I'm back from a label printer who still mixes ink by hand. He wants an automated ink dispensing station: stand a bucket on a scale, pick a recipe on a touch screen, and have two inks dosed from their drums by weight. We would build about 40 a year, each to one customer's order.

- **Dosing:** Batches run from 1 to 10 kg, about 50 a day, with up to 15 kg on the scale. He wants at least 1 kg a minute with inks up to 2,500 mPa·s, and each ink within 2 g. The inks may meet only in the bucket.
- **Containers:** Up to 240 mm high and 260 mm across. For low tins the outlet and the scale must stand no more than 40 mm apart.
- **Drums:** 70 L open-head steel, 391 mm over the clamp ring, 712 mm high, G2 bung, up to 90 kg full. His lifter raises a drum's foot to 400 mm. Whatever sits in the drum must come out by hand.
- **Place:** A floor bay 1,400 by 2,000 mm with aisles on both long sides and 2,500 mm clear height. The worktop lines up with his benches at 900 mm. The goods lift allows 300 kg, empty.
- **Surroundings:** Water-based and UV inks, splashes, no solvents, no explosive area. He has 230 V single phase and air at 6 bar.
- **Safety:** The scale stays open to the hands. Gaps follow ISO 13854, or contact stays under 50 N. If air or power fails, ink stops and nothing drops.
- **Abuse:** Somebody will lean on the scale: 500 N at a corner.
- **Upkeep:** His own fitter changes wear parts with hand tools.

He will pay about €38,000, so our cost must stay under €19,000. We are a sheet-metal and machining shop with three-axis mills, and there is no money for moulds or press tools.

## Design

**What governs the design**

Three demands pull against each other: thick ink at 1 kg a minute, a 2 g tolerance, and an outlet moving over an open scale. The load cases are 1,000 N of drum and pump on each seat, 150 N on the scale, 500 N on a scale corner, and an overhung head that must neither drop nor crush.

**Fitting two drums into the bay**

1. The drums stand one behind the other on a low skid behind an 820 mm wide cabinet. Beside the cabinet, one 391 mm drum plus the swung screen would need 410 + 391 + 812 = 1,613 mm, and the bay has 1,400. The front drum leaves to the left and the rear one to the right, so both aisles are used.

2. The frame is welded 40 mm square S235 tube, under 2 mm sheet. The decks' folded edges stand directly over cross rails. The middle rail takes at most half of each drum: 1,000 N × 736 mm / 4 / 3,400 mm³ = 54 MPa, against 235 MPa for S235. The sheet between the rails therefore carries nothing and is cut away under the decks, which helps with the goods lift.

**Getting thick ink to the head**

3. Each drum has a bought air-driven pump with a 63 mm air piston and a 36 mm plunger. (63/36)² is about 3, so 6 bar of air gives 18 bar of ink. The pump stalls against a shut valve. An electric metering pump per ink would cost more and still need the scale, because his recipes go by weight.

4. Each ink passes a 150 micron filter on top of a stainless post. At 18 bar the filter tube sees 1.8 × 28 / 2 = 25 MPa. A three-way valve at the filter's lowest point shuts it and drains it. A thick sleeve on each post takes knocks from a lifted drum's clamp ring. The rear pump and post stand 73 mm higher than the front ones.

**Stopping within 2 g**

5. Each ink has its own needle, seat and spout. A shared outlet would mix colours. A valve up in the head would leave a 6.5 mm way 121 mm long below it, about 4 ml, which is already over the tolerance. Seating at the tip leaves a 2.4 mm bore 10.4 mm long: 0.05 ml.

6. The needles lean 2° each. Their spouts are 6 mm apart, while the 22 mm pistons above stand 25.7 mm between centres.

7. Air opens a needle and a spring shuts it. The piston gives 186 N at 5 bar against 131 N of spring when open. Shut, the spring gives 80 N against 13 N from the ink, so lost air stops the flow.

8. For the last grams a 42 mm piston comes down over both needles and limits their lift from 6 to 0.3 mm. It has 690 N at 5 bar, against about 186 + 129 = 315 N from below. Ink pressure drops to 3 bar. A motor on each needle would do the same for more money; the scale closes the loop anyway.

**Moving the outlet over an open scale**

9. The head moves and the scale stays still, because a lifted scale would drag cables while weighing. An air cylinder is cheaper, but it stops badly between ends and sinks when air fails. I use a 100 W servo with a brake and a 16 × 5 ball screw: 0.9 × 0.32 N·m × 2π / 0.005 m = 362 N, against about 100 N of moving weight. The screw can be driven backwards by that weight, so the brake is needed.

10. Two 15 mm rails on a 20 mm aluminium spine guide the lift. The nozzle hangs 311 mm from the screw. With all the weight taken there, each block sees 100 × 311 / 68 / 2 = 229 N, far below its rating of more than 10 kN.

11. The carriage leaves the column through a slot in its right side, not the front, where ink splashes. The slot ends 25 mm beyond the tongue's furthest overrun, as ISO 13854 asks for a finger.

12. At its lowest the nozzle stands 26.5 mm over the platter, or 20.5 mm with overrun, so the gap alone protects nobody. The head therefore only rests on a slide with 12 mm of upward float. Its 45 to 50 N less a 30 N spring leaves 15 to 20 N. After 1 mm a switch opens the safety circuit, and I expect the lift to stop within 5 mm more.

**Weighing, and being leaned on**

13. A single-point 30 kg cell sits between a 20 mm base and a 10 mm load plate. Four M8 stops stand 0.5 mm below the plate. 500 N on the platter's corner puts up to 500 × 108 / 80 = 675 N on the stop inside it, or 675 / 28.3 = 24 MPa in its 6 mm neck.

14. The column is bolted through the worktop to a 12 mm seat on two legs of its own, which run down to the skid. Its load stays out of the 3 mm top.

15. The touch screen turns on an acetal hub. A thrust screw set to 700 N gives about 0.2 × 700 × (0.023 + 0.025) = 7 N·m of friction.

**Hoses, tubes and wires**

A cable chain runs from column to head, with an ink hose in each outer lane and three air tubes and the safety cable between them. The ink hoses are conductive and earth the pumps and head. Cables enter the cabinet through membrane grommets, the load cell's through a gland. The first hose from each pump is long enough to lift the pump out.

**How it is made at 40 a year**

- Frame: tube sawn, drilled in a jig and welded. Holes go through both side walls, so one piece serves left and right.
- Shell: DC01 sheet, laser-cut, folded and powder-coated. Clinch nuts give M4 threads that 2 mm sheet can't.
- Worktop, decks and posts: 304, laser-cut, sawn or turned, then TIG-welded.
- Column and carriage: 6061, milled and anodised, with dowels to set the cross plates.
- Head: turned and milled 6061, with the leaning bores made on an angle plate because our mills have three axes. Electroless nickel lines the ink ways. Nozzle and needles are 316, seats acetal, needle guides PTFE.
- Bought: pumps, servo, screw, rails, head slide, safety edge, load cell, screen, computer, switchgear, air unit, fittings and, still to be added to the parts list, the platform step.

**Assembly and service**

1. Weld and coat the frame; fit feet and skid sides.
2. Fit scale, desk and mast to the worktop, lower it on and screw it from below.
3. Fit the cabinet's plates, the door and the screen.
4. Build the column on the bench and bolt it through the top.
5. Build and leak-test the head, then hang it and fit the chain.
6. Fit rear box, air unit, decks, posts, drums and pumps; then lay hoses, test earth and stop circuit, and calibrate.

For service, four collar screws release the nozzle and worn seats push out. The motor leaves through a hatch at the column's foot. Its brake goes with it, so the lift must first be run down, where its 100 N can sink only the last 6 mm onto the buffers; if the motor is dead, a prop under the arm bracket must hold them. Two cap screws jack the filter cap off.

**Check against the brief**

- Bay: met with the door shut, about 1,245 mm wide with the screen swung out and 1,760 mm long over the rear hose. The front faces a short side, where 240 mm of the bay are left for the operator and the door, which swings about 490 mm past the worktop and then lies open about 580 mm out to the left, in the aisle; the buyer must tell us whether the floor beyond and that aisle are free for it.
- Clear height: met. The rear pump's top reaches 1,496 + 720 = 2,216 mm while it is drawn out.
- Worktop at 900 mm: met.
- Empty mass: estimated at 220 kg, to be weighed; the estimate is early, and the limit leaves room for growth.
- Containers: met, from 26.5 to 276.5 mm over the platter. A 260 mm bucket reaches 130 mm back from the nozzle, and the column's face stands 311 − 45 = 266 mm away.
- 15 kg on the scale: met by the 30 kg cell.
- 1 kg a minute at 2,500 mPa·s: estimated at 1.2 kg, to be tested. The margin is thin.
- 2 g per ink: not shown, and to be tested. It is 1/15,000 of the cell's 30 kg, while a usual class C3 cell is certified for 3,000 steps of 10 g. Cell and transmitter must first be chosen for a repeatability well inside 2 g.
- Inks kept apart: met inside the head, where each has its own ways, with 6 − 5.2 = 0.8 mm of wall between them at the thinnest. Whether thick ink bridges the 2.2 mm between the spouts is to be tested.
- Drum change: met for the lifter, since a drum's foot must clear 256 mm. By hand, to be tested: a pump weighs 9 to 10 kg, and the underside of the rear one's body must rise to 1,062 + 720 = 1,782 mm. That is above the shoulder, so a bought platform step, 400 mm high, is to come with the station and stand in the left aisle for this job; it isn't in the model yet. It leaves 1,782 − 400 = 1,382 mm, about shoulder height; whether one person can draw the pump out from there is to be tested.
- ISO 13854: met at the slot. Under the arm it holds only while the nozzle stays above the bucket's rim, which leaves 166 − 30 = 136 mm below the arm's safety edge, against 120 mm for an arm. Lower down, a bare arm could press a hand onto the rim with 3 × 362 + 100 = 1,186 N at the motor's peak torque, so this rubber edge, 30 mm high, is screwed along its underside and wired in series with the head slide's switch. It starts behind the ink elbows, which hang 36 mm below the arm and lift the head if they meet a hand. Whether the edge opens the safety circuit before 50 N, and gives far enough for the lift to stop, is to be tested. Under 50 N at the nozzle: to be tested, because the chain's drag adds to the 15 to 20 N.
- Air or power failure: met by springs and brake. Each needle is shut by 80 N against 13 N, and the weight turns the screw with 100 N × 0.005 m / 2π = 0.08 N·m, where a servo's brake holds about its motor's rated 0.32 N·m.
- 500 N on a corner: the stop is strong enough, with 24 MPa against 200 MPa or more in 6061-T6 and 304; its 0.5 mm gap is to be tested with the cell.
- Supply: met, 400 W at 230 V, and 6 bar.
- His inks, splashes and 50 batches a day: to be tested.
- Wear parts: met with hand tools for filters, valve seats and ink seals. The air seals lie under pressed rings that must be hooked out, which is to be tested.
- Cost: not costed, so the €19,000 stays open until the parts list and our hours are priced, which must be done before release. Air-driven needles, bought pumps, one head for both inks and processes without moulds or press tools serve it.

design.py (build123d, millimetres) builds the pieces and their assembly, and ends with product, the parts list, where each made piece names the folder of its shop programs. Its other words: bodies: what moves as one, the first standing still; joins: how the copies of a body hold; joints: a tree, each at 0 in the pose drawn; holds_by: the pair that keeps a setting, or hand, or load; stops: copies that meet at the end of a range; loops: pins that close a linkage; couples: gears, screws, belts and cables; springs: their two ends; cables: drawn only; order: each copy with the way it comes from, and how far; show: about six seconds of the product at work; limp: a chain's hinge; in_place: wound, tied or threaded where it sits; carries: the load of its use; yearly: how many are made in a year; spec: the ratings, loads, sizes and flows of such a product; drives: what moves each axis; tools: tool points with their payload; unit: two parts of one bought reducer or screw. Part 1 of 5:

FILE: design.py
"""Automated ink dispensing station: two drum pumps, a lifting dispense head, a scale and a touch screen."""

from math import acos, atan2, cos, degrees, hypot, radians, sin, tan

from build123d import *


# Cabinet and skid, from the floor under the middle of the front
HALF, DEPTH, SKID_END = 410, 410, 1514
SKIN, BEND = 2, 3
HEM_Z, SILL_Z, SIDE_TOP, SKID_TOP = 70, 88, 880, 216
GUSSET_Y, GUSSET_Z = 546, (316, 518)
LEFT_STILE, RIGHT_STILE, DOOR_CORNER = -322, 352, 42
DOOR_Z, DOOR_GAP, DOOR_DEPTH = (158, 770), 3, 18
DOOR_X = (LEFT_STILE + 5, RIGHT_STILE - DOOR_GAP)
HINGE_AT, HINGE_Z, HINGE_PITCH, HINGE_SCREW_X, DOOR_SWING = (-323, -6), (226, 683), 36, -308, 188.3  # the door opens until it lies on the left stile
HANDLE_AT, HANDLE_CUT = (265, 493), (28, 108)
CATCH_X, SILL_CATCH_X, DOOR_SWITCH_X, CATCH_Y, CATCH_PITCH, JAMB = 300, 270, 230, 30, 30, 42
APRON_X, APRON = (-290, 426), [(-88, 853), (-88, 835), (-20, 777), (0, 777)]
CABINET_SCREWS, SKID_SCREWS = [(391, 100), (391, 206)], [(503, 89), (532, 140), (1437, 89)]
FOOT_Y = (35, 535, 1480)

# Frame of square tube
TUBE, TUBE_R = 40, 5
RAIL_X, FRONT_Y, REAR_Y = HALF - SKIN - TUBE / 2, SKIN + TUBE / 2, DEPTH - SKIN - TUBE / 2
SPAN = 2 * RAIL_X - TUBE
BASE_Z, BOTTOM_Z, TOP_Z, SKID_Z = 98, 110, 832, SKID_TOP - SKIN - TUBE / 2
FRAME_TOP, FLOOR_Z = TOP_Z + TUBE / 2, BOTTOM_Z + TUBE / 2
STUB_Y = (532, SKID_END - SKIN - TUBE / 2)
LEG_X, LEG_Y, SEAT_T = (-115, 65), 495, 12
REAR_PANEL_Y = 401
CLINCH_M4_D, CLINCH_M6_D, RIVET_NUT_D, RIVET_NUT_L = 5.4, 8.7, 9, 15

# Decks and drums
DECK_HALF, DECK_Y, DECK_TOP, DECK_T = 398, (628, 1020, 1502), 246, 2
LOCATING_PINS, PIN_THREAD = [(-325, 1068), (-346, 1474)], 14
DRUMS, DRUM_R, DRUM_H, DRUM_SEAT_T, HOOPS = [(-160, 825), (-205, 1305)], 185, 712, 4, (256, 512)
DRUM_Z = DECK_TOP + DRUM_SEAT_T
LID_Z = DRUM_Z + DRUM_H
LUG_D, LUG_T, LUG_CIRCLE = 16, 6, 346  # three lugs stand inside each drum's bottom rim
BUNG_OFFSET, LID_TURN, SMALL_BUNG = 43, (-32, -125), (-117, 89)
PUMP_Z, RISER_H, PUMP_STROKE, PUMP_BORE, PLUNGER_D, SUCTION_D, SUCTION_L = LID_Z + 27, 73, 100, 63, 36, 42, 720
PUMP_OUTLET_Z, PUMP_AIR_Z, PUMP_INLET_Z, PUMP_NECK_Z, PUMP_CAP_Z, PUMP_H = 33, 170, 201, 316, 301, 434
FOOT_BALL_R, FOOT_SEAT_R, FOOT_SEAT_Z = 15, 10, 20  # the ball lies in a 90 degree seat
POSTS, POST_D, POST_WALL, POST_L = [(28, 976), (-45, 1482)], 60, 2, 844
POST_FOOT_T, POST_FOOT_HOLES, POST_SEAT, POST_VENT_D = 10, [(-47, 6), (47, 6), (22, -42)], (-58, 58, -53, 16), 12
POST_BASE_H, POST_INLET_Z, POST_INLET_TURN, FILTER_L, ELEMENT_L = 66, 44, 63, 242, 200  # only the top of a post holds ink, 0.55 L
DECK_SCREW_X, DECK_RIB_X, DECK_RIB_W = 330, -150, 20
SKID_CROSS_Y, SKID_WINDOWS = (LEG_Y, *DECK_Y[:2]), [(655, 940), (1045, 1455)]
POST_RING_D, POST_RING_H, POST_RING_Z, RISER_WAIST = 75, 22, 156, (12, RISER_H - 15)
SLEEVE_D = 78
POST_WELL, POST_HOLLOW, PORT_THREAD, ELEMENT_THREAD, CAP_WAY_D = (20, 36), (44, 22), 14, 14, 14
PORT_FACE_D, BASE_FACE_DEPTH, CAP_FACE_DEPTH = 32, 5, 2.5  # ISO 1179-1 spot face of a G1/2 port
CAP_PLUG_H, CAP_GROOVE_Z, CAP_GROOVE_D, POST_BORE, POST_HUB_H, JACK_THREAD = 16, (-10, -6), 47, 52, 20, 12
POST_CAP_D, POST_CAP_H, POST_FLANGE_T, POST_BOLTS, POST_PORT_Z = 108, 52, 10, 43, 22

# Worktop
TOP, TOP_T, BAND_H = 900, 3, 45
TOP_LEFT, TOP_FRONT_Y, TOP_ARCS, TOP_FLAT = -398, 10, [(120, 65), (890, 50), (200, 65)], 4
TOP_REAR = [(175, 480), (110, 545), (-260, 545), (-322, 429), (TOP_LEFT, 425)]  # cut back under the air bowls, so that they come off
TOP_SCREW_X, KEY_WAY_D, STIFFENER_L, STIFFENER_W = 170, 12, 760, 38
CABLE_HOLE_D, GROMMET_ROOM, MAST_PLATE_T, MAST_PLATE_Y = 30, 6, 8, 350
CLOSURE_WAY = (326, 22)  # where the cables of desk and screen enter the cabinet

# Column, from the foot of the ball screw's axis
COLUMN_AT = (-5, 495)
COLUMN_X, COLUMN_HALF, COLUMN_H, CAP_H = (-85, 45), 45, 670, 20
SPINE_X, SPINE_HALF, GROOVE_Y, GROOVE, CAP_CHAMFER = -65, 43, 19, (4.5, 3), 1.5
STRIP_W, STRIP_T, STRIP_PLAY = 30, 1, 0.4
HOOK_H, HOOK_PLAY, NOTCH_DEPTH, NOTCH_R = 12, 0.3, 6, 3.5  # under the cap the strip hooks over the spine, free to slide as it warms
LIFT, FINGER_GAP = (-30, 220), 25  # ISO 13854
LEAD, MOTOR_NM, OVERRUN = 5, 0.32, 6  # the limit sensors trip half way through the overrun, the buffers end it
FOOT_T, MOTOR_PLATE_Z, BEARING_BLOCK_Z, TOP_PLATE_Z = 15, (128, 140), (180, 202), (602, 614)
CROSS_Z = [FOOT_T / 2] + [sum(z) / 2 for z in (MOTOR_PLATE_Z, BEARING_BLOCK_Z, TOP_PLATE_Z)]
CROSS_SCREW_Y, COVER_SCREW_Y, CAP_SCREW_Y = 9, 16, 30
COLUMN_BOLTS, CABLE_WAY = [(x, y) for x in (-75, 31) for y in (-30, 30)], (-33, 0)
HATCH_W, HATCH_LAP, SHAFT_SLOT = 72, 8, 12
GUIDE_Y, GUIDE_L, GUIDE_PITCH, BLOCK_H, BLOCK_HOLES = 23, 400, 60, 28, 26  # HGR15 rail, HGH15CA block
GUIDE_SCREW_Z = [20 + GUIDE_PITCH * k for k in range(7)]
GUIDE_SEAT = (15.04, 2)  # width and depth of the groove that lines up a rail
GUIDE_X, CROSS_DOWEL_Y = SPINE_X - GUIDE_SEAT[1], 36
CARRIAGE_Z, CARRIAGE_T, BLOCK_Z, SHOULDER_H, SHOULDER_PLAY, BLOCK_SCREW_GRIP = (242, 372), 14, (273, 341), 3, 0.03, 7.5
CARRIAGE_X = GUIDE_X + BLOCK_H
GREASE_PORT_Z, NIPPLE_D, GREASE_WAY_D, GREASE_HOLE_Z = 26, 6, 8, 440  # the lift brings each row of nipples behind two holes in the cover
NIPPLES = [(y, z + side * GREASE_PORT_Z) for y in (-GUIDE_Y, GUIDE_Y) for z, side in zip(BLOCK_Z, (-1, 1))]
BLOCK_SCREWS = [(y + dy, z + dz) for y in (-GUIDE_Y, GUIDE_Y) for z in BLOCK_Z for dy in (-BLOCK_HOLES / 2, BLOCK_HOLES / 2) for dz in (-BLOCK_HOLES / 2, BLOCK_HOLES / 2)]
NUT_Z, NUT_HALF, NUT_BLOCK_W, NUT_D, NUT_CIRCLE, TONGUE_T = (281, 351), 25, 56, 28, 38, 12  # SFU1605 nut
NUT_BORE, SCREW_WAY_D, TONGUE_IN, TONGUE_PLAY = NUT_D + 0.05, 20, 2, 0.1
MOTOR_PILOT, THRUST_BORE, TOP_BORE, TOP_FLOAT = 30, (28, 24), (26, 22), 0.5  # seats and shoulders of two 7001 bearings and a floating 6000
NUT_BLOCK_SCREWS, TONGUE_SCREW_Z = [(y, z) for y in (-19, 19) for z in (307, 343)], (292, 316, 340)
SLOT_Z = (NUT_Z[0] + LIFT[0] - OVERRUN - FINGER_GAP, NUT_Z[1] + LIFT[1] + OVERRUN + FINGER_GAP)
MOTOR_CIRCLE, RETAINER_HOLES, RETAINER_T = 46, [(x, y) for x in (-15, 15) for y in (-15, 15)], 3  # 40 mm servo flange
SENSOR_Z, SENSOR_SCREW, SENSOR_WAY_X, SENSOR_WAY_D = (204, 600), 15, -43, 8
SENSOR_SCREW_Z = (SENSOR_Z[0] + SENSOR_SCREW, SENSOR_Z[1] - SENSOR_SCREW)
YOKE_X, YOKE_Z, YOKE_Y = (49, 61), (296, 396), (-57, -47)
ARM_X, ARM_Z, ARM_W, ARM_H, ARM_L, ARM_GROOVE_Z = -15, 346, 46, 108, 168, 29
ARM_PORT_X, ARM_PORT_Z, ARM_THREAD = 14, (37, 11), 18
EDGE_Y, EDGE_W, EDGE_H, EDGE_FOOT, EDGE_SCREWS = (-144, -4), 24, 30, (42, 3), [(x, y) for x in (-17, 17) for y in (-124, -24)]  # the safety edge under the arm starts behind the ink elbows
SLIDE_T, SLIDE_BASE_T, SLIDE_STOP_Z, SLIDE_SINK, HEAD_FLOAT = 28, 10, -2, 10, 12  # the head gives way upward on a slide at the arm's end
BRACKET_W, BRACKET_T, BRACKET_CHAMFER, BRACKET_SCREWS = 104, 14, 2, [(x, z) for x in (-37, 37) for z in (-30, 30)]
TAB_W, TAB_H, TAB_T, WIPER_T, TAB_SCREWS = 36, 152, 3, 8, [(x, z) for x in (-9, 9) for z in (-67, 67)]
ARM_Y = YOKE_Y[0] - BRACKET_T
CLAMP_SCREW_Z, CLAMP_DIMPLE = (16, 36), 3.2
BOX_X, BOX_Y, BOX_H, DUCT_Y = (-83, 43), 118, 532, 77
COVER_BACK_X, BOX_SCREWS = -26, [(x, z) for x in (-74, 15) for z in (40, 270, 490)]
LID_SCREWS = [(x, z) for x in (-72, 32) for z in (20, 230, 470)]
DRIVER_WAY_D = 6
BOX_SIDE_Y, BOX_SIDE_Z = (60, 102), 507
DUCT_INLET, DUCT_UNION = (61, 644), (-11, 632)
DUCT_SCREWS = [(x, COLUMN_H + 11) for x in (-58, 18)]  # into the column's cap
STAY_T, STAY_X, STAY_FLANGE_Y, STAY_SHOULDER, STAY_TOP, STAY_INLET = 6, -196, 55, 112, 265, (-125, 168)
SHELF_SCREWS, SHELF_Y, DUMP_AT = [(y, 92) for y in (72, 102)], (STAY_FLANGE_Y, 118), (-226, 73)
DUMP_HOLE_D = 12.5

# Dispense head, from the middle of its underside
HEAD_D, HEAD_H, HEAD_FLAT, HEAD_Z = 100, 155, 44, 1147
HEAD_AT = (COLUMN_AT[0] + ARM_X, COLUMN_AT[1] + ARM_Y - ARM_L - SLIDE_T - HEAD_FLAT)
HEAD_SCREWS, BOND_SCREW = [(x, TOP + ARM_Z + z - HEAD_Z) for x in (-ARM_PORT_X, ARM_PORT_X) for z in ARM_PORT_Z], (-16, 27)
INK_X, INK_Z, INK_WAY_D, PILOT_Z, PILOT_FACE = 13, 17, 8.2, 36, (12, 1)  # each port has the flat face of ISO 1179-1
INK_THREAD, PLUG_THREAD, LOOP_THREAD, PILOT_THREAD, PISTON_THREAD = 11, 14, 9, 6, 10
COLLAR_D, COLLAR_H, COLLAR_CIRCLE, COLLAR_FLATS, COLLAR_FLAT_Z = 60, 25, 50, 58, -6
NOZZLE_D, NOZZLE_END, TIP_D, TIP_CONE_Z, NOZZLE_TIP = 35, -95, 17, -99, -121
NOZZLE_FLANGE, NOZZLE_PLAY, NOZZLE_DOWELS, TIP_TOP = (41, 5), 0.1, [(-13, 0), (13, 0)], -91
TIP_END_D, SPOUT_H, SPOUT_D, OUTLET_Y = 11, 4.5, 3.8, 3  # the point ends in a spout for each ink, so that the colours never meet
UPPER_WAY, LOWER_WAY, TIP_WAY_D = (8, -56), (6.5, 3.8), 5.2  # diameter and depth, diameter and place
FACE_RING_DEPTH, NOZZLE_RING_D, RISER_RING_D = 1.15, 12, 7  # recesses for rings of 1.5 cord

# Ink valves: two needles lean together and shut on soft seats in the tip
NEEDLE_D, NEEDLE_PLAY, NEEDLE_LEAN, NEEDLE_THREAD, NEEDLE_IN, NEEDLE_LIFT, FINE_LIFT = 3, 0.04, 2, 10, 6, 6, 0.3
ORIFICE_D, SEAT_MOUTH_D, SEAT_HEAD_D, SEAT_ANGLE, SEAT_Z = 2.4, 4.2, 4.8, 60, (-112, -109)
BALL_Z = SEAT_Z[1] - SEAT_MOUTH_D / 2 / tan(radians(SEAT_ANGLE / 2)) + (NEEDLE_D - NEEDLE_PLAY) / 2 / sin(radians(SEAT_ANGLE / 2))
CHAMBER_D, CHAMBER_Z, GLAND_Z, NECK_D, STEM_WAY_D, STEM_WAY_Z = 9, 23, 40, 6.5, 13, 56
SEAL_D, SEAL_H, KEEPER_H, KEEPER_BORE, BUSH_H, NEEDLE_WAY_D, PRESS = 8, 4, 3, 4, 8, 3.1, 0.04
WEEP_D, WEEP_Z = 5, 75  # what passes an ink or air seal shows here

# Actuator: a piston for each needle, and over both a stop that air brings down for the fine feed
ACTUATOR_D, ACTUATOR_H, ACTUATOR_FLAT, ACTUATOR_CAP_H, LOOP_PORT = 60, 50, 26, 30, (-6, 16)
ACTUATOR_FLOOR, ACTUATOR_CIRCLE, ACTUATOR_SINK, PILOT_PORT_Y, AIR_RISER_D, AIR_RISER_X, AIR_WAY_D = 12, 50, 8, 8, 4, -15, 3
ACTUATOR_VENT_D, ACTUATOR_VENT_Y, ACTUATOR_VENT_Z, PISTON_LEAD_IN = 3, 12, 44, 1
PISTON_D, PISTON_H, PISTON_GROOVE, PISTON_Z, STEM_D, STEM_L = 22, 8, (19.4, 2), HEAD_H + ACTUATOR_FLOOR + 5, 8, 32.65
FINE_D, FINE_H, FINE_GROOVE, FINE_RING_Z, FINE_STROKE = 42, 10, (38.5, 2.5), 4, NEEDLE_LIFT - FINE_LIFT
SPRING_L, SPRING_FREE, SPRING_D, SPRING_WIRE, SPRING_COILS = 30.5, 40, 13, 1.8, 9  # 80 N shut, against 13 N from ink at 18 bar

# Cable chain
CHAIN_W, CHAIN_H, CHAIN_PITCH, CHAIN_BEND = 46, 22, 30, 36
CHAIN_FIXED, CHAIN_MOVING_Y, CHAIN_END_H = (-2, 14), -18, 60
CHAIN_LANE, CHAIN_DIVIDER, CHAIN_INK_X = 6.2, 1.5, 11.8  # the thin lines lie in the middle lane, an ink hose on each side
CHAIN_HEADINGS = [110, 128, 144, 158, 169, 177, 186, 194, 202, 211, 219, 228, 237, 248, 257, 266]
CHAIN_FIXED_SCREWS, CHAIN_MOVING_SCREWS = [(-15, 20), (15, 20)], [(-8, 0), (8, 0)]

# Scale
SCALE_W, SCALE_BASE_H, SHIM_T, LOAD_PLATE_T, PLATTER_T, PLATTER_H = 216, 20, 8, 10, 1.5, 15
CELL = (130, 30, 22)  # single-point load cell
CELL_HOLES, SCALE_SCREWS, SCALE_CABLE_X, GLAND_WAY_D = (53, 7.5), [(x, y) for x in (-50, 50) for y in (-70, 70)], -88, 22
SCALE_RINGS = (30, 11)  # recesses for the rings that seal the worktop's holes
STOP_XY, STOP_GAP, STOP_FLUTE_D, STOP_FLUTES = 80, 0.5, 8, (36, 6)
LOAD_PLATE_Z = SCALE_BASE_H + 2 * SHIM_T + CELL[2]
STOP_H, STUD_RELIEF_D, STUD_RELIEF_Z = LOAD_PLATE_Z - SCALE_BASE_H - STOP_GAP, 6, (8, 11)

# Screen and button desk
MAST_AT, MAST_D, MAST_WALL, MAST_H, MAST_CIRCLE = (428, 415), 80, 3, 164, 54
SPIGOT_D, SPIGOT_FLANGE, HUB_D, HUB_H, HUB_CIRCLE, PLUNGER_Z = 50, 5, 88, 51, 70, 24
SWING, SWING_PIN_R, SWING_PIN_D, SWING_PIN_IN, SWING_SLOT_H = 45, 18, 8, 11, 6
SWING_PIN_HOLE = SWING_PIN_D - 0.03
MAST_BORE, MAST_FOOT_T, SPIGOT_GROOVE = 22, 12, (46, 6)
SCREEN_ARM_L, SCREEN_ARM_T, SCREEN_ARM_TURN, SCREEN_TURN, SCREEN_TILT = 150, 12, -32, -22, 8
SCREEN_ARM_END, SCREEN_FOOT_Y = (162, 32), (-56, 22)  # both reach past the screen's weight
SCREEN, SCREEN_FOOT, VESA, VESA_T, VESA_HOLE_D = (446, 45, 324), (-27, 12), 100, 8, 5  # VESA 100
BEZEL_T, GLASS_T, GLASS_LAP, GLASS_ROOM = 3, 2, 5, 1.5
DESK_AT, DESK_W, DESK_D, DESK_H, DESK_RUN, DESK_T = (456, 162), 176, 208, 96, 123, 1.5
DESK_SLOPE = degrees(atan2(DESK_H, DESK_RUN))
BUTTONS, BUTTON_HOLE = [(-36, 106), (30, 106), (-28, 50), (38, 50)], 22.3  # IEC 60947-5-1 hole
DESK_SCREWS, DESK_CABLE_Y, DESK_WINDOW = [(x, y) for x in (-30, 62) for y in (132, 184)], 156, (-62, 62, 22, 118)
BUTTON_DEPTH = (43, 43, 24, 24)  # behind the panel, with contacts: the lower two are of the short kind

# Air service unit
AIR_X, AIR_Z, BOWL_Y, GAUGE_Y, REGULATOR_Y, AIR_SCREW_Y = -345, 1040, (458, 506, 556, 604), (458, 565), 660, (586, 604)
AIR_INLET_AT, AIR_INLET_SCREWS = (-392, 455, 850), [(-350, 790), (-325, 790)]

# Electrical and air plates
STANDOFF_L, BOARD_POST_D, EARTH_STUD_D = 20, 4.2, 5
PLATE_Y = REAR_PANEL_Y + SKIN - STANDOFF_L - SKIN
ELECTRIC_PLATE, AIR_PLATE, PLATE_EDGE = (-30, 330, 170, 750), (-300, -70, 440, 750), 14
DIN_X, DIN_L, DIN_Z, DIN_SCREWS = 150, 320, (668, 225), (-150, 0, 150)
DRIVE_AT, DRIVE_SCREWS = (40, 460), [(0, -76), (0, 76)]
PC_AT, PC_SCREWS = (205, 490), [(x, z) for x in (-98, 98) for z in (-40, 40)]
BOARD_AT, BOARD, BOARD_HOLES, BOARD_POST = (205, 335), (140, 90, 1.6), [(x, y) for x in (-64, 64) for y in (-39, 39)], 12
BOARD_CORNER, BOARD_PLUGS = 3, {"J1": (-50, -1), "J2": (-35, 1), "J3": (40, 1), "J4": (-2, -1), "J5": (41, -1)}  # x, and the bottom or top edge
ISLAND_AT, ISLAND_SCREWS = (-185, 620), [(x, 0) for x in (-58, 58)]
PUMP_VALVES_AT, PUMP_VALVE_SCREWS = (-236, 698), [(x, 0) for x in (-46, 46)]
PRESSURE_AT, PRESSURE_SCREWS = (-185, 500), [(x, 0) for x in (-22, 22)]
MAINS_AT, MAINS_CUT, MAINS_SCREWS = (-180, 320), (28, 48), [(-20, 0), (20, 0)]
MAIN_SWITCH_AT = (200, 700)
AIR_BULKHEAD_AT, GROMMET_AT, GROMMET_D = (-340, 735), (-50, 780), 50
HOSE_GROMMET_AT, HOSE_WAYS = (PUMP_VALVES_AT[0], GROMMET_AT[1]), [(14, -9, 0), (10, 9, 0)]  # each way: diameter and place
PANEL_WAYS = {"needle 1": (4, -12, -10), "needle 2": (4, -6, -15), "fine": (4, 1, -16), "float": (4, 8, -14), "dump": (4, -15, 2), "motor": (7, 2, 12), "encoder": (6, 12, 6), "low": (3, -4, 2), "high": (3, 8, -6)}
CLOSURE_WAYS = [(7, 7, 0), (4, -8, 3), (4, -8, -3), (4, -2, 3), (4, -2, -3)]
PANEL_EARTHS, DOOR_EARTH, WORKTOP_EARTH = [(-90, 300), (-90, 250)], (-290, 11), (-110, 25)
UPS_AT, UPS, UPS_SCREWS = (-240, 225), (100, 280, 140), [(x, y) for x in (-62, 62) for y in (-100, 100)]
VENT, FLOOR_VENTS, PANEL_VENTS = (60, 10), [(-325 + 80 * k, 58) for k in range(9)], [(x, z) for x in (60, 140, 220, 300) for z in (770, 790)]

# Threads: major diameter, pitch
M3, M4, M5, M6, M8, M10, M16 = (3, 0.5), (4, 0.7), (5, 0.8), (6, 1), (8, 1.25), (10, 1.5), (16, 2)
G18, G14, G12, G2 = (9.73, 0.907), (13.16, 1.337), (20.96, 1.814), (59.61, 2.309)
M12, M12F, GLAND_M, M16F, M22F = (12, 1.75), (12, 1), (12, 1.5), (16, 1.5), (22, 1.5)
CLEARANCE = {3: 3.4, 4: 4.5, 5: 5.5, 6: 6.6, 8: 9, 10: 11}
COUNTERBORE = {3: 6, 4: 8, 5: 10, 6: 11, 8: 14}
LEAD_IN, DRILL_POINT = 0.5, 0.3
DOWEL_D, DOWEL_L, DOWEL_DRILL, DOWEL_TIGHT, DOWEL_SLIDING = 4, 12, 3.8, 3.98, 4.02

X, Y, Z = Vector(1, 0, 0), Vector(0, 1, 0), Vector(0, 0, 1)
CUT = Mode.SUBTRACT
UPRIGHT = (Align.CENTER, Align.CENTER, Align.MIN)


# Sketches and features

def facing(point, way):
    """A place at point whose z runs along way."""
    return Location(Plane(point, z_dir=way))


def polar(r, angle):
    return r * cos(radians(angle)), r * sin(radians(angle))


def circle_of(d, count=4, start=45):
    return [polar(d / 2, start + 360 * k / count) for k in range(count)]


def outline(plane, corners):
    """A sketch through corners (u, v) or (u, v, radius)."""
    runs = []
    for before, corner, after in zip([corners[-1], *corners], corners, [*corners[1:], corners[0]]):
        here, r = Vector(*corner[:2]), corner[2] if len(corner) > 2 else 0
        back, on = (Vector(*before[:2]) - here).normalized(), (Vector(*after[:2]) - here).normalized()
        half = acos(back.dot(on)) / 2
        runs.append((here + back * r / tan(half), here + (back + on).normalized() * (r / sin(half) - r), here + on * r / tan(half)) if r else (here,))
    with BuildSketch(plane) as sketch:
        with BuildLine():
            for run, following in zip(runs, [*runs[1:], runs[0]]):
                if len(run) == 3:
                    ThreePointArc(*run)
                if (following[0] - run[-1]).length > 1e-6:
                    Line(run[-1], following[0])
        make_face()
    return sketch.sketch


def rectangle(u0, u1, v0, v1, r=0):
    return [(u0, v0, r), (u1, v0, r), (u1, v1, r), (u0, v1, r)]


def centred(w, h, r=0, at=(0, 0)):
    return rectangle(at[0] - w / 2, at[0] + w / 2, at[1] - h / 2, at[1] + h / 2, r)


def folded(path, t=SKIN, r=BEND):
    """The section of a bent sheet that lies t thick to the left of path; a corner's own radius is that of the path."""
    ways = [(Vector(*b[:2]) - Vector(*a[:2])).normalized() for a, b in zip(path, path[1:])]
    face, back = [], []
    for point, a, b in zip(path, [ways[0], *ways], [*ways, ways[-1]]):
        left = Z.cross(a + b) * t / (1 + a.dot(b))
        turn = a.cross(b).Z
        radius = 0 if abs(turn) < 1e-9 else point[2] if len(point) > 2 else r + t * (turn > 0)
        face.append((*point[:2], radius))
        back.append((point[0] + left.X, point[1] + left.Y, radius and radius + (-t if turn > 0 else t)))
    return face + back[::-1]


def prism(axis, corners, start, end, mode=Mode.ADD):
    """Extrudes an outline along "x" (corners in y, z), "y" (x, z) or "z" (x, y)."""
    plane, way = {"x": (Plane.YZ.offset(start), X), "y": (Plane.XZ.offset(-start), Y), "z": (Plane.XY.offset(start), Z)}[axis]
    extrude(outline(plane, corners), end - start, dir=way, mode=mode)


def block(x0, x1, y0, y1, z0, z1, mode=Mode.ADD):
    with Locations((x0, y0, z0)):
        Box(x1 - x0, y1 - y0, z1 - z0, align=Align.MIN, mode=mode)


def turned(corners, mode=Mode.ADD):
    """Revolves corners (r, z) about z."""
    revolve(outline(Plane.XZ, corners), Axis.Z, mode=mode)


def rod(d, spots, way, length, mode=Mode.ADD):
    with Locations(*[facing(p, way) for p in spots]):
        Cylinder(d / 2, length, align=UPRIGHT, mode=mode)


def cone(d0, d1, spots, way, length, mode=Mode.ADD):
    with Locations(*[facing(p, way) for p in spots]):
        Cone(d0 / 2, d1 / 2, length, align=UPRIGHT, mode=mode)


def hexagon(flats, spot, way, length, mode=Mode.ADD):
    with BuildSketch(Plane(spot, z_dir=way)) as sketch:
        RegularPolygon(flats / 2, 6, major_radius=False)
    extrude(sketch.sketch, length, mode=mode)


def moved(spots, way, by):
    return [Vector(p) + way * by for p in spots]


def drill(d, spots, way, depth, blind=False):
    rod(d, spots, way, depth, CUT)
    if blind:
        cone(d, 0, moved(spots, way, depth), way, DRILL_POINT * d, CUT)


def core(thread):
    """The tap drill of a thread."""
    return round(thread[0] - thread[1], 1) if thread[0] - thread[1] < 13 else round(2 * (thread[0] - thread[1])) / 2


def tap(thread, spots, way, depth):
    """A blind tapped hole, drilled three pitches deeper."""
    d, pitch = thread
    drill(d, spots, way, depth)
    drill(core(thread), spots, way, depth + 3 * pitch, blind=True)


def counterbore(d, spots, way, depth, sink):
    drill(CLEARANCE[d], spots, way, depth)
    drill(COUNTERBORE[d], spots, way, sink)


def seat(d, spots, way, depth):
    """A bored seat with its lead-in."""
    drill(d, spots, way, depth)
    cone(d + 2 * LEAD_IN, d, spots, way, LEAD_IN, CUT)


def dowel_hole(d, spots, way):
    """A blind reamed hole for half a dowel."""
    drill(d, spots, way, DOWEL_L / 2 + 1)
    drill(DOWEL_DRILL, spots, way, DOWEL_L / 2 + 1.5, blind=True)


def ring(outer, inner, z0, z1):
    turned(rectangle(inner / 2, outer / 2, z0, z1))


def groove(size, z, r):
    """A turned groove of a diameter and width about z, in a face of radius r."""
    turned(rectangle(size[0] / 2, r, z - size[1] / 2, z + size[1] / 2), CUT)


def pan(x0, x1, y0, y1, top, height, t, r):
    """A sheet with four edges folded down and its corners relieved."""
    edge, gap = r + t, t + 0.3
    prism("y", folded([(x1, top - height), (x1, top), (x0, top), (x0, top - height)], t, r), y0 + edge, y1 - edge)
    prism("x", folded([(y1, top - height), (y1, top), (y0, top), (y0, top - height)], t, r), x0 + edge, x1 - edge)
    for x in (x0, x1 - t):
        block(x, x + t, y0 + gap, y1 - gap, top - height, top - edge)
    for y in (y0, y1 - t):
        block(x0 + gap, x1 - gap, y, y + t, top - height, top - edge)


def square_tube(axis, start, end, wall):
    prism(axis, centred(TUBE, TUBE, TUBE_R), start, end)
    prism(axis, centred(TUBE - 2 * wall, TUBE - 2 * wall, TUBE_R - wall), start, end, CUT)


def shifted(spots, by):
    return [(u + by[0], v + by[1]) for u, v in spots]


def at_x(x, spots):
    return [(x, y, z) for y, z in spots]


def at_y(y, spots):
    return [(x, y, z) for x, z in spots]


def at_z(z, spots):
    return [(x, y, z) for x, y in spots]


def plate_screws(plate):
    x0, x1, z0, z1 = plate
    return [(x, z) for x in (x0 + PLATE_EDGE, x1 - PLATE_EDGE) for z in (z0 + PLATE_EDGE, z1 - PLATE_EDGE)]


def worktop_front():
    """The worktop's edge from its rear left corner round the front to its rear right corner."""
    corners, here, heading = [TOP_REAR[-1]], Vector(TOP_LEFT, TOP_FRONT_Y), -90
    for r, angle in TOP_ARCS:
        reach = r * tan(radians(angle / 2))
        here += Vector(polar(reach, heading))
        corners.append((here.X, here.Y, r))
        heading += angle
        here += Vector(polar(reach + TOP_FLAT, heading))
    return corners + [(here.X, TOP_REAR[0][1])]


def chain_pins():
    """The chain's pins (y, z) from the column to the head; the last two links close the gap."""
    pins = [Vector(COLUMN_AT[1] + CHAIN_FIXED[0], TOP + COLUMN_H + CAP_H + CHAIN_FIXED[1])]
    for heading in CHAIN_HEADINGS:
        pins.append(pins[-1] + Vector(polar(CHAIN_PITCH, heading)))
    end = Vector(HEAD_AT[1] + CHAIN_MOVING_Y, HEAD_Z + HEAD_H + ACTUATOR_H + ACTUATOR_CAP_H + CHAIN_END_H)
    gap = end - pins[-1]
    pins += [pins[-1] + Vector(polar(CHAIN_PITCH, degrees(atan2(gap.Y, gap.X) - acos(gap.length / 2 / CHAIN_PITCH)))), end]
    return [(p.X, p.Y) for p in pins]


# Clinch nuts for the M4 screws in sheet: their places on the face that they sit on, and the way they stand

CATCH_SCREWS = [(x + dx, CATCH_Y) for x in (CATCH_X, DOOR_SWITCH_X, SILL_CATCH_X) for dx in (-CATCH_PITCH / 2, CATCH_PITCH / 2)]
HINGE_SCREW_Z = [z + dz for z in HINGE_Z for dz in (-HINGE_PITCH / 2, HINGE_PITCH / 2)]
SHEET_NUTS = {
    "Header": [(at_z(DOOR_Z[1] + DOOR_GAP + SKIN, CATCH_SCREWS[:4]), Z)],
    "Sill": [(at_z(DOOR_Z[0] - DOOR_GAP - SKIN, CATCH_SCREWS[4:]), -Z)],
    "Door": [([(HINGE_SCREW_X, SKIN, z) for z in HINGE_SCREW_Z], Y)],
    "Rear panel": [(at_y(0, AIR_INLET_SCREWS + shifted(MAINS_SCREWS, MAINS_AT)), -Y)],
    "Floor": [(at_z(0, shifted(UPS_SCREWS, UPS_AT)), -Z)],
    "Electrical plate": [(at_y(SKIN, [(DIN_X + x, z) for x in DIN_SCREWS for z in DIN_Z] + shifted(DRIVE_SCREWS, DRIVE_AT) + shifted(PC_SCREWS, PC_AT)), Y)],
    "Air plate": [(at_y(SKIN, shifted(ISLAND_SCREWS, ISLAND_AT) + shifted(PRESSURE_SCREWS, PRESSURE_AT) + shifted(PUMP_VALVE_SCREWS, PUMP_VALVES_AT)), Y)],
    "Column cover": [(at_y(COLUMN_HALF - SKIN, BOX_SCREWS[3:]), -Y)],
    "Rear box": [(at_y(BOX_Y - SKIN, LID_SCREWS), -Y)],
    "Hose duct": [([(x + 2 * SKIN * way.X, BOX_SIDE_Y[0], BOX_SIDE_Z)], way) for x, way in zip(BOX_X, (X, -X))],
    "Desk base": [(at_z(SKIN, DESK_SCREWS), Z)],
}


def clinch_holes(name):
    for spots, way in SHEET_NUTS[name]:
        drill(CLINCH_M4_D, spots, -way, SKIN)


# Frame

def side_holes(spots):
    """Holes for rivet nuts through both side walls of a tube, so that it serves left and right."""
    drill(RIVET_NUT_D, at_x(-TUBE / 2, spots), X, TUBE)


def make_base_rail():
    with BuildPart() as rail:
        square_tube("y", SKIN + BEND, SKID_END - SKIN, 2)
        side_holes([(y, z - BASE_Z) for y, z in CABINET_SCREWS + SKID_SCREWS if z < BASE_Z + TUBE / 2])
        drill(17, [(0, y, -TUBE / 2) for y in FOOT_Y], Z, 3)
    return rail.part


def make_front_upright():
    with BuildPart() as upright:
        square_tube("z", 0, FRAME_TOP - BASE_Z - TUBE / 2, 2)
    return upright.part


def make_rear_upright():
    y, z = CABINET_SCREWS[1]
    with BuildPart() as upright:
        square_tube("z", 0, FRAME_TOP - BASE_Z - TUBE / 2, 2)
        side_holes([(y - REAR_Y, z - BASE_Z - TUBE / 2)])
    return upright.part


def make_cross_rail():
    with BuildPart() as rail:
        square_tube("x", -SPAN / 2, SPAN / 2, 2)
    return rail.part


def make_top_rail():
    with BuildPart() as rail:
        square_tube("x", -SPAN / 2, SPAN / 2, 2)
        drill(CLEARANCE[6], [(x, 0, 0) for x in (-TOP_SCREW_X, TOP_SCREW_X)], Z, TUBE / 2)
        drill(KEY_WAY_D, [(x, 0, 0) for x in (-TOP_SCREW_X, TOP_SCREW_X)], -Z, TUBE / 2)
    return rail.part


def make_deck_rail():
    with BuildPart() as rail:
        square_tube("x", -SPAN / 2, SPAN / 2, 3)
        drill(RIVET_NUT_D, [(DECK_SCREW_X, 0, TUBE / 2)], -Z, 3)
    return rail.part


def make_side_rail():
    with BuildPart() as rail:
        square_tube("y", 0, REAR_Y - FRONT_Y - TUBE, 2)
    return rail.part


def make_skid_rail():
    with BuildPart() as rail:
        square_tube("y", 0, SKID_END - DEPTH - BEND, 2)
    return rail.part


def make_skid_stub():
    with BuildPart() as stub:
        square_tube("z", 0, SKID_Z - BASE_Z - TUBE, 2)
        side_holes([(0, SKID_SCREWS[1][1] - BASE_Z - TUBE / 2)])
    return stub.part


def make_column_leg():
    with BuildPart() as leg:
        square_tube("z", 0, TOP - TOP_T - SEAT_T - SKID_Z - TUBE / 2, 2)
    return leg.part


def make_leg_tie():
    with BuildPart() as tie:
        square_tube("y", 0, LEG_Y - REAR_Y - TUBE, 2)
    return tie.part


def make_column_seat():
    with BuildPart() as plate:
        prism("z", rectangle(LEG_X[0] - 28 - COLUMN_AT[0], LEG_X[1] + 28 - COLUMN_AT[0], -60, 44, 6), 0, SEAT_T)
        drill(12, at_z(0, COLUMN_BOLTS), Z, SEAT_T)
        drill(CABLE_HOLE_D + GROMMET_ROOM, at_z(0, [CABLE_WAY]), Z, SEAT_T)
    return plate.part


def make_post_seat():
    with BuildPart() as plate:
        prism("z", rectangle(*POST_SEAT, 4), 0, SEAT_T)
        drill(M8[0], at_z(0, POST_FOOT_HOLES), Z, SEAT_T)
    return plate.part


# Cabinet shell, in 2 mm sheet

def make_left_side():
    edge = BEND + SKIN
    with BuildPart() as side:
        prism("z", folded([(-HALF, DEPTH), (-HALF, 0), (LEFT_STILE, 0), (LEFT_STILE, 28)]), HEM_Z, SIDE_TOP - edge)
        prism("y", folded([(TOP_LEFT - 0.5, SIDE_TOP), (-HALF, SIDE_TOP), (-HALF, SIDE_TOP - 2 * edge)]), edge + SKIN, DEPTH)
        block(TOP_LEFT - 2, 0, -1, 30, FRAME_TOP, SIDE_TOP - edge, CUT)
        prism("y", [(-374, HEM_Z), (-364, SILL_Z), (0, SILL_Z), (0, HEM_Z)], -1, 30, CUT)
        block(LEFT_STILE - SKIN, 0, edge, 30, HEM_Z, DOOR_Z[0], CUT)
        block(LEFT_STILE - SKIN, 0, edge, 30, DOOR_Z[1], FRAME_TOP, CUT)
        for z0, z1 in ((HEM_Z, DOOR_Z[0]), (DOOR_Z[1], FRAME_TOP)):
            block(LEFT_STILE - edge, 0, -1, edge, z0, z1, CUT)
        drill(CLEARANCE[6], at_x(-HALF, CABINET_SCREWS), X, SKIN)
        drill(CLEARANCE[4], at_x(LEFT_STILE, [(18, z) for z in HINGE_SCREW_Z]), -X, SKIN)
    return side.part


def make_right_side():
    low = DOOR_Z[0] - DOOR_GAP
    with BuildPart() as side:
        prism("z", folded([(RIGHT_STILE - DOOR_CORNER, 0), (HALF, 0), (HALF, DEPTH)]), HEM_Z, FRAME_TOP)
        prism("y", [(0, low), (RIGHT_STILE - DOOR_CORNER, low), (RIGHT_STILE, low + DOOR_CORNER), (RIGHT_STILE, FRAME_TOP), (0, FRAME_TOP)], 0, SKIN, CUT)
        prism("y", [(374, HEM_Z), (364, SILL_Z), (0, SILL_Z), (0, HEM_Z)], 0, SKIN, CUT)
        drill(CLEARANCE[6], at_x(HALF, CABINET_SCREWS), -X, SKIN)
        drill(BUTTON_HOLE, at_x(HALF, [MAIN_SWITCH_AT]), -X, SKIN)
    return side.part


def make_sill():
    top = DOOR_Z[0] - DOOR_GAP
    with BuildPart() as sill:
        prism("x", folded([(JAMB, top), (0, top), (0, SILL_Z)]), LEFT_STILE - 4.5, RIGHT_STILE - DOOR_CORNER - 0.5)
        clinch_holes("Sill")
    return sill.part


def make_header():
    low = DOOR_Z[1] + DOOR_GAP
    with BuildPart() as header:
        prism("x", folded([(0, FRAME_TOP - 4), (0, low), (JAMB, low)]), LEFT_STILE - 4.5, RIGHT_STILE - 0.5)
        drill(KEY_WAY_D, [(x, FRONT_Y, low) for x in (-TOP_SCREW_X, TOP_SCREW_X)], Z, SKIN)
        clinch_holes("Header")
    return header.part


def make_apron():
    with BuildPart() as apron:
        prism("x", folded(APRON), APRON_X[0] + SKIN, APRON_X[1] - SKIN)
    return apron.part


def make_apron_end():
    with BuildPart() as end:
        prism("x", [APRON[0], (*APRON[1], BEND + SKIN), (*APRON[2], BEND + SKIN), APRON[3], (0, APRON[0][1])], 0, SKIN)
    return end.part


def make_rear_panel():
    with BuildPart() as panel:
        prism("y", rectangle(-SPAN / 2, SPAN / 2, FLOOR_Z, TOP_Z - TUBE / 2), 0, SKIN)
        prism("y", centred(*MAINS_CUT, 2, MAINS_AT), 0, SKIN, CUT)
        for vent in PANEL_VENTS:
            prism("y", centred(*VENT, VENT[1] / 2, vent), 0, SKIN, CUT)
        drill(GROMMET_D, at_y(0, [GROMMET_AT, HOSE_GROMMET_AT]), Y, SKIN)
        drill(16.5, at_y(0, [AIR_BULKHEAD_AT]), Y, SKIN)
        drill(CLINCH_M6_D, at_y(0, plate_screws(ELECTRIC_PLATE) + plate_screws(AIR_PLATE)), Y, SKIN)
        drill(EARTH_STUD_D, at_y(0, PANEL_EARTHS), Y, SKIN)
        clinch_holes("Rear panel")
    return panel.part


def make_floor():
    with BuildPart() as floor:
        prism("z", rectangle(-SPAN / 2 + 1, SPAN / 2 - 1, FRONT_Y + 8, REAR_Y, 2), 0, SKIN)
        for vent in FLOOR_VENTS:
            prism("z", centred(*VENT, VENT[1] / 2, vent), 0, SKIN, CUT)
        clinch_holes("Floor")
    return floor.part


def make_door():
    (x0, x1), (z0, z1), edge = DOOR_X, DOOR_Z, 2 * SKIN
    corner = DOOR_CORNER - 2
    with BuildPart() as door:
        prism("y", [(x0 + edge, z0 + edge), (x1 - corner, z0 + edge), (x1 - edge, z0 + corner), (x1 - edge, z1 - edge), (x0 + edge, z1 - edge)], 0, SKIN)
        prism("z", folded([(x0, DOOR_DEPTH), (x0, 0), (x0 + 10, 0)], r=SKIN), z0 + edge, z1 - edge)
        prism("z", folded([(x1 - 10, 0), (x1, 0), (x1, DOOR_DEPTH)], r=SKIN), z0 + corner, z1 - edge)
        prism("x", folded([(0, z0 + 10), (0, z0), (DOOR_DEPTH, z0)], r=SKIN), x0 + edge, x1 - corner)
        prism("x", folded([(DOOR_DEPTH, z1), (0, z1), (0, z1 - 10)], r=SKIN), x0 + edge, x1 - edge)
        prism("y", centred(*HANDLE_CUT, 3, HANDLE_AT), 0, SKIN, CUT)
        drill(EARTH_STUD_D, at_z(z0, [DOOR_EARTH]), Z, SKIN)
        clinch_holes("Door")
    return door.part


def make_left_skid_side():
    with BuildPart() as side:
        prism("x", [(DEPTH + 0.5, HEM_Z), (SKID_END, HEM_Z), (SKID_END, SKID_TOP - 12), (GUSSET_Y, SKID_TOP - 12), (GUSSET_Y, GUSSET_Z[0]), (DEPTH + 0.5, GUSSET_Z[1])], -HALF, -HALF + SKIN)
        prism("y", folded([(-RAIL_X, SKID_TOP), (-HALF, SKID_TOP), (-HALF, SKID_TOP - 12)]), GUSSET_Y + SKIN, SKID_END)
        drill(CLEARANCE[6], at_x(-HALF, SKID_SCREWS), X, SKIN)
    return side.part


def make_right_skid_side():
    with BuildPart() as side:
        add(make_left_skid_side())
        mirror(about=Plane.YZ, mode=Mode.REPLACE)
    return side.part


def make_skid_top():
    with BuildPart() as top:
        prism("x", folded([(SKID_END, HEM_Z), (SKID_END, SKID_TOP), (DEPTH + 2, SKID_TOP)]), -RAIL_X + 0.5, RAIL_X - 0.5)
        block(-HALF + SKIN + 0.5, HALF - SKIN - 0.5, SKID_END - SKIN, SKID_END, HEM_Z, SKID_TOP - BEND - SKIN - 1)
        prism("z", rectangle(LEG_X[0] - 30, LEG_X[1] + 30, DEPTH - 10, LEG_Y + 30, 4), SKID_TOP - SKIN, SKID_TOP, CUT)
        for window in SKID_WINDOWS:  # under the decks
            prism("z", rectangle(6 - SPAN / 2, SPAN / 2 - 6, *window, 20), SKID_TOP - SKIN, SKID_TOP, CUT)
        for x, y in POSTS:
            prism("z", rectangle(x + POST_SEAT[0] - 3, x + POST_SEAT[1] + 3, y + POST_SEAT[2] - 3, y + POST_SEAT[3] + 3, 3), SKID_TOP - SKIN, SKID_TOP, CUT)
        drill(9, [(DECK_SCREW_X, y, SKID_TOP) for x, y in POSTS], -Z, SKIN)
    return top.part


# Drum decks

def deck(k, pins=()):
    y0, y1 = DECK_Y[k] + 0.5, DECK_Y[k + 1] - 0.5
    with BuildPart() as tray:
        pan(-DECK_HALF, DECK_HALF, y0, y1, DECK_TOP, DECK_TOP - SKID_TOP, DECK_T, DECK_T)
        drill(CLEARANCE[6], [(DECK_SCREW_X, POSTS[k][1], DECK_TOP)], -Z, DECK_T)
        drill(CLEARANCE[10], at_z(DECK_TOP, shifted(POST_FOOT_HOLES, POSTS[k])), -Z, DECK_T)
        if pins:
            drill(CLEARANCE[8], at_z(DECK_TOP, pins), -Z, DECK_T)
    return tray.part


def make_front_deck():
    return deck(0)


def make_rear_deck():
    return deck(1, LOCATING_PINS)


def make_deck_rib():
    with BuildPart() as rib:
        prism("y", folded([(DECK_RIB_W, DECK_TOP - DECK_T), (0, DECK_TOP - DECK_T), (0, SKID_TOP)], DECK_T, DECK_T), DECK_Y[1] + 6, DECK_Y[2] - 6)
    return rib.part


def spacer(outer, screw, bottom):
    with BuildPart() as bush:
        ring(outer, CLEARANCE[screw], 0, DECK_TOP - DECK_T - bottom)
        chamfer(bush.edges().filter_by(GeomType.CIRCLE).group_by(SortBy.RADIUS)[-1], LEAD_IN)
    return bush.part


def make_deck_spacer():
    return spacer(20, 6, SKID_TOP)


def make_post_spacer():
    return spacer(18, 8, SKID_TOP - SKIN + SEAT_T)


def make_drum_seat():
    with BuildPart() as seat_ring:
        ring(2 * DRUM_R + 14, LUG_CIRCLE - LUG_D - 8, 0, DRUM_SEAT_T)
    return seat_ring.part


def make_seat_lug():
    with BuildPart() as lug:
        Cylinder(LUG_D / 2, LUG_T, align=UPRIGHT)
    return lug.part


def make_locating_pin():
    with BuildPart() as pin:
        turned([(0, 0), (20, 0), (20, 3), (12, 7), (12, 12), (9, 15), (9, 32), (7, 35), (7, 48, 5), (0, 48)])
        tap(M8, [(0, 0, 0)], Z, PIN_THREAD)
    return pin.part


# Worktop

def mast_screws():
    return circle_of(MAST_CIRCLE, start=0)

def make_worktop():
    column = lambda spots: at_z(0, shifted(spots, COLUMN_AT))
    with BuildPart() as plate:
        prism("z", worktop_front() + [(*p, 2 * SKIN) for p in TOP_REAR[:-1]], 0, TOP_T)
        drill(12, column(COLUMN_BOLTS), Z, TOP_T)
        drill(CABLE_HOLE_D, column([CABLE_WAY]) + at_z(0, [MAST_AT, (DESK_AT[0], DESK_AT[1] + DESK_CABLE_Y)]), Z, TOP_T)
        drill(CLEARANCE[6], at_z(0, shifted(SCALE_SCREWS, HEAD_AT) + shifted(mast_screws(), MAST_AT)), Z, TOP_T)
        drill(CLEARANCE[4], at_z(0, shifted(DESK_SCREWS, DESK_AT)), Z, TOP_T)
        drill(GLAND_WAY_D, [(HEAD_AT[0] + SCALE_CABLE_X, HEAD_AT[1], 0)], Z, TOP_T)
    return plate.part


def make_front_band():
    with BuildPart() as band:
        prism("z", folded(worktop_front()), 0, BAND_H - TOP_T)
    return band.part


def make_rear_band():
    start = (worktop_front()[-1][0] - SKIN - 0.5, TOP_REAR[0][1])
    end = Vector(TOP_REAR[-1]) + (Vector(TOP_REAR[-2]) - Vector(TOP_REAR[-1])).normalized() * 3
    with BuildPart() as band:
        prism("z", folded([start, *TOP_REAR[:-1], (end.X, end.Y)], r=SKIN), 0, BAND_H - TOP_T)
    return band.part


def make_stiffener():
    half, high = STIFFENER_W / 2, TOP - TOP_T - FRAME_TOP
    with BuildPart() as channel:
        prism("x", folded([(half, high), (-half, high), (-half, 0), (half, 0)], TOP_T), -STIFFENER_L / 2, STIFFENER_L / 2)
        drill(CLINCH_M6_D, [(x, 0, 0) for x in (-TOP_SCREW_X, TOP_SCREW_X)], Z, TOP_T)
        drill(EARTH_STUD_D, at_y(-half, [WORKTOP_EARTH]), Y, TOP_T)
    return channel.part


def make_left_closure():  # shuts the cabinet between frame and worktop
    with BuildPart() as strip:
        prism("x", rectangle(FRONT_Y - STIFFENER_W / 2, REAR_Y + STIFFENER_W / 2, 0.5, TOP - TOP_T - FRAME_TOP), 0, SKIN)
    return strip.part


def make_right_closure():
    with BuildPart() as strip:
        add(make_left_closure())
        drill(CABLE_HOLE_D, at_x(0, [CLOSURE_WAY]), X, SKIN)
    return strip.part


def make_mast_plate():  # spreads the screen's moment to the bands
    right, rear = worktop_front()[-1]
    with BuildPart() as plate:
        prism("z", rectangle(STIFFENER_L / 2 + SKIN + 4, right - SKIN - 0.5, MAST_PLATE_Y, rear - SKIN - 0.5, 4), 0, MAST_PLATE_T)
        drill(CABLE_HOLE_D + GROMMET_ROOM, at_z(0, [MAST_AT]), Z, MAST_PLATE_T)
        drill(CLEARANCE[6], at_z(0, shifted(mast_screws(), MAST_AT)), Z, MAST_PLATE_T)
    return plate.part


# Column

def cross_dowels(*heights):
    return [(SPINE_X, y, z) for z in heights for y in (-CROSS_DOWEL_Y, CROSS_DOWEL_Y)]


def make_spine():
    outside, middle, recess = COLUMN_X[0], (COLUMN_X[0] + SPINE_X) / 2, (STRIP_W + STRIP_PLAY) / 2
    with BuildPart() as spine:
        block(outside, SPINE_X, -SPINE_HALF, COLUMN_HALF, 0, COLUMN_H)
        block(outside, outside + STRIP_T, -recess, recess, 0, COLUMN_H, CUT)
        prism("x", rectangle(-recess, recess, COLUMN_H - NOTCH_DEPTH, COLUMN_H + NOTCH_DEPTH, NOTCH_R), outside, SPINE_X, CUT)  # the way of the strip's hook
        for y in (-GROOVE_Y, GROOVE_Y):
            block(outside, outside + GROOVE[1], y - GROOVE[0] / 2, y + GROOVE[0] / 2, 0, COLUMN_H, CUT)
        counterbore(5, [(outside, y, z) for y in (-CROSS_SCREW_Y, CROSS_SCREW_Y) for z in CROSS_Z], X, SPINE_X - outside, 7)
        drill(M5[0], [(outside, 0, z) for z in CLAMP_SCREW_Z], X, SPINE_X - outside)
        for y in (-GUIDE_Y, GUIDE_Y):
            block(GUIDE_X, SPINE_X, y - GUIDE_SEAT[0] / 2, y + GUIDE_SEAT[0] / 2, 0, COLUMN_H, CUT)
        tap(M4, [(GUIDE_X, y, BEARING_BLOCK_Z[1] + z) for y in (-GUIDE_Y, GUIDE_Y) for z in GUIDE_SCREW_Z], -X, 8)
        dowel_hole(DOWEL_TIGHT, cross_dowels(*CROSS_Z[1:]), -X)
        tap(M4, [(SPINE_X, 0, z) for z in SENSOR_SCREW_Z], -X, 9)
        tap(M4, at_y(COLUMN_HALF, BOX_SCREWS[:3]), -Y, 10)
        tap(M10, at_z(0, COLUMN_BOLTS[:2]), Z, 18)
        tap(M6, [(middle, y, COLUMN_H) for y in (-CAP_SCREW_Y, CAP_SCREW_Y)], -Z, 14)
    return spine.part


def cross_plate(z0, z1, covered=True, dowelled=True):
    """A plate across the column, dowelled and screwed to the spine and, if covered, carrying the cover."""
    end, middle = COLUMN_X[1] - SKIN, (z0 + z1) / 2
    prism("z", [(SPINE_X, 1 - SPINE_HALF), (end, 1 - SPINE_HALF, 4), (end, SPINE_HALF - 1, 4), (SPINE_X, SPINE_HALF - 1)], z0, z1)
    tap(M5, [(SPINE_X, y, middle) for y in (-CROSS_SCREW_Y, CROSS_SCREW_Y)], X, 9)
    if dowelled:
        dowel_hole(DOWEL_SLIDING, cross_dowels(middle), X)
    if covered:
        tap(M4, [(end, y, middle) for y in (-COVER_SCREW_Y, COVER_SCREW_Y)], -X, 10)


def make_column_foot():
    with BuildPart() as foot:
        cross_plate(0, FOOT_T, dowelled=False)
        drill(M10[0], at_z(0, COLUMN_BOLTS[2:]), Z, FOOT_T)
        prism("z", centred(CABLE_HOLE_D + GROMMET_ROOM, CABLE_HOLE_D + GROMMET_ROOM, 10, CABLE_WAY), 0, FOOT_T, CUT)
    return foot.part


def make_motor_plate():
    z0, z1 = MOTOR_PLATE_Z
    with BuildPart() as plate:
        cross_plate(z0, z1, covered=False)
        seat(MOTOR_PILOT, [(0, 0, z0)], Z, z1 - z0)
        block(0, COLUMN_X[1], -SHAFT_SLOT / 2, SHAFT_SLOT / 2, z0, z1, CUT)  # the motor leaves sideways through the hatch
        drill(M4[0], at_z(z0, circle_of(MOTOR_CIRCLE)), Z, z1 - z0)
        drill(SENSOR_WAY_D, [(SENSOR_WAY_X, 0, z0)], Z, z1 - z0)
    return plate.part


def make_bearing_block():
    z0, z1 = BEARING_BLOCK_Z
    with BuildPart() as housing:
        cross_plate(z0, z1)
        seat(THRUST_BORE[0], [(0, 0, z1)], -Z, 16)
        drill(THRUST_BORE[1], [(0, 0, z1)], -Z, z1 - z0)
        tap(M4, at_z(z1, RETAINER_HOLES), -Z, 9)
        drill(SENSOR_WAY_D, [(SENSOR_WAY_X, 0, z1)], -Z, z1 - z0)
    return housing.part


def make_retainer():
    with BuildPart() as plate:
        prism("z", centred(42, 42, 5), 0, RETAINER_T)
        drill(THRUST_BORE[1], [(0, 0, 0)], Z, RETAINER_T)
        drill(CLEARANCE[4], at_z(0, RETAINER_HOLES), Z, RETAINER_T)
    return plate.part


def make_top_plate():
    z0, z1 = TOP_PLATE_Z
    with BuildPart() as plate:
        cross_plate(z0, z1)
        seat(TOP_BORE[0], [(0, 0, z1)], -Z, 8 + 2 * TOP_FLOAT)
        drill(M4[0], at_z(z1, RETAINER_HOLES), -Z, z1 - z0)
        drill(TOP_BORE[1], [(0, 0, z1)], -Z, z1 - z0)
        drill(SENSOR_WAY_D, [(SENSOR_WAY_X, 0, z1)], -Z, z1 - z0)
    return plate.part


def make_column_cap():
    chain = (ARM_X, CHAIN_FIXED[0])
    with BuildPart() as cap:
        prism("z", rectangle(*COLUMN_X, -COLUMN_HALF, COLUMN_HALF, 2 * SKIN), 0, CAP_H)
        chamfer(cap.edges().group_by(Axis.Z)[-1], CAP_CHAMFER)
        prism("z", rectangle(ARM_X - 20, ARM_X + 20, chain[1] - 11, chain[1] + 15, 5.5), 0, CAP_H, CUT)  # the hoses' way
        counterbore(6, [((COLUMN_X[0] + SPINE_X) / 2, y, CAP_H) for y in (-CAP_SCREW_Y, CAP_SCREW_Y)], -Z, CAP_H, 7)
        tap(M4, at_z(CAP_H, shifted(CHAIN_FIXED_SCREWS, chain)), -Z, 9)
        tap(M4, at_y(COLUMN_HALF, shifted(DUCT_SCREWS, (0, -COLUMN_H))), -Y, 10)
    return cap.part


def make_column_cover():
    x0, x1 = COLUMN_X
    with BuildPart() as cover:
        prism("z", folded([(x0, -COLUMN_HALF), (x1, -COLUMN_HALF), (x1, COLUMN_HALF), (COVER_BACK_X, COLUMN_HALF)], r=SKIN), 0, COLUMN_H)
        prism("x", rectangle(-TONGUE_T / 2 - 3, TONGUE_T / 2 + 3, *SLOT_Z, 2), x1 - SKIN, x1, CUT)  # the carriage's slot
        prism("x", rectangle(HATCH_LAP - HATCH_W / 2, HATCH_W / 2 - HATCH_LAP, FOOT_T + 1, BEARING_BLOCK_Z[0], 4), x1 - SKIN, x1, CUT)  # the motor's hatch
        prism("y", rectangle(SPINE_X, 14, TOP_PLATE_Z[1] + 1, COLUMN_H + 6, 4), COLUMN_HALF - SKIN, COLUMN_HALF, CUT)
        drill(CLEARANCE[4], [(x1, y, CROSS_Z[k]) for y in (-COVER_SCREW_Y, COVER_SCREW_Y) for k in (0, 2, 3)], -X, SKIN)
        drill(GREASE_WAY_D, [(x1, y, GREASE_HOLE_Z) for y in (-GUIDE_Y, GUIDE_Y)], -X, SKIN)
        clinch_holes("Column cover")
    return cover.part


def make_motor_hatch():
    with BuildPart() as hatch:
        prism("x", rectangle(-HATCH_W / 2, HATCH_W / 2, 1, BEARING_BLOCK_Z[1], 4), 0, SKIN)
        drill(CLEARANCE[4], [(0, y, CROSS_Z[k]) for y in (-COVER_SCREW_Y, COVER_SCREW_Y) for k in (0, 2)], X, SKIN)
    return hatch.part


def make_cover_strip():
    back, top = SPINE_X - COLUMN_X[0] + HOOK_PLAY + STRIP_T, COLUMN_H - 1
    with BuildPart() as strip:
        prism("y", folded([(back, top - HOOK_H), (back, top), (0, top), (0, 1)], STRIP_T, STRIP_T), -STRIP_W / 2, STRIP_W / 2)
        drill(CLEARANCE[5], [(0, 0, z) for z in CLAMP_SCREW_Z], X, STRIP_T)
    return strip.part
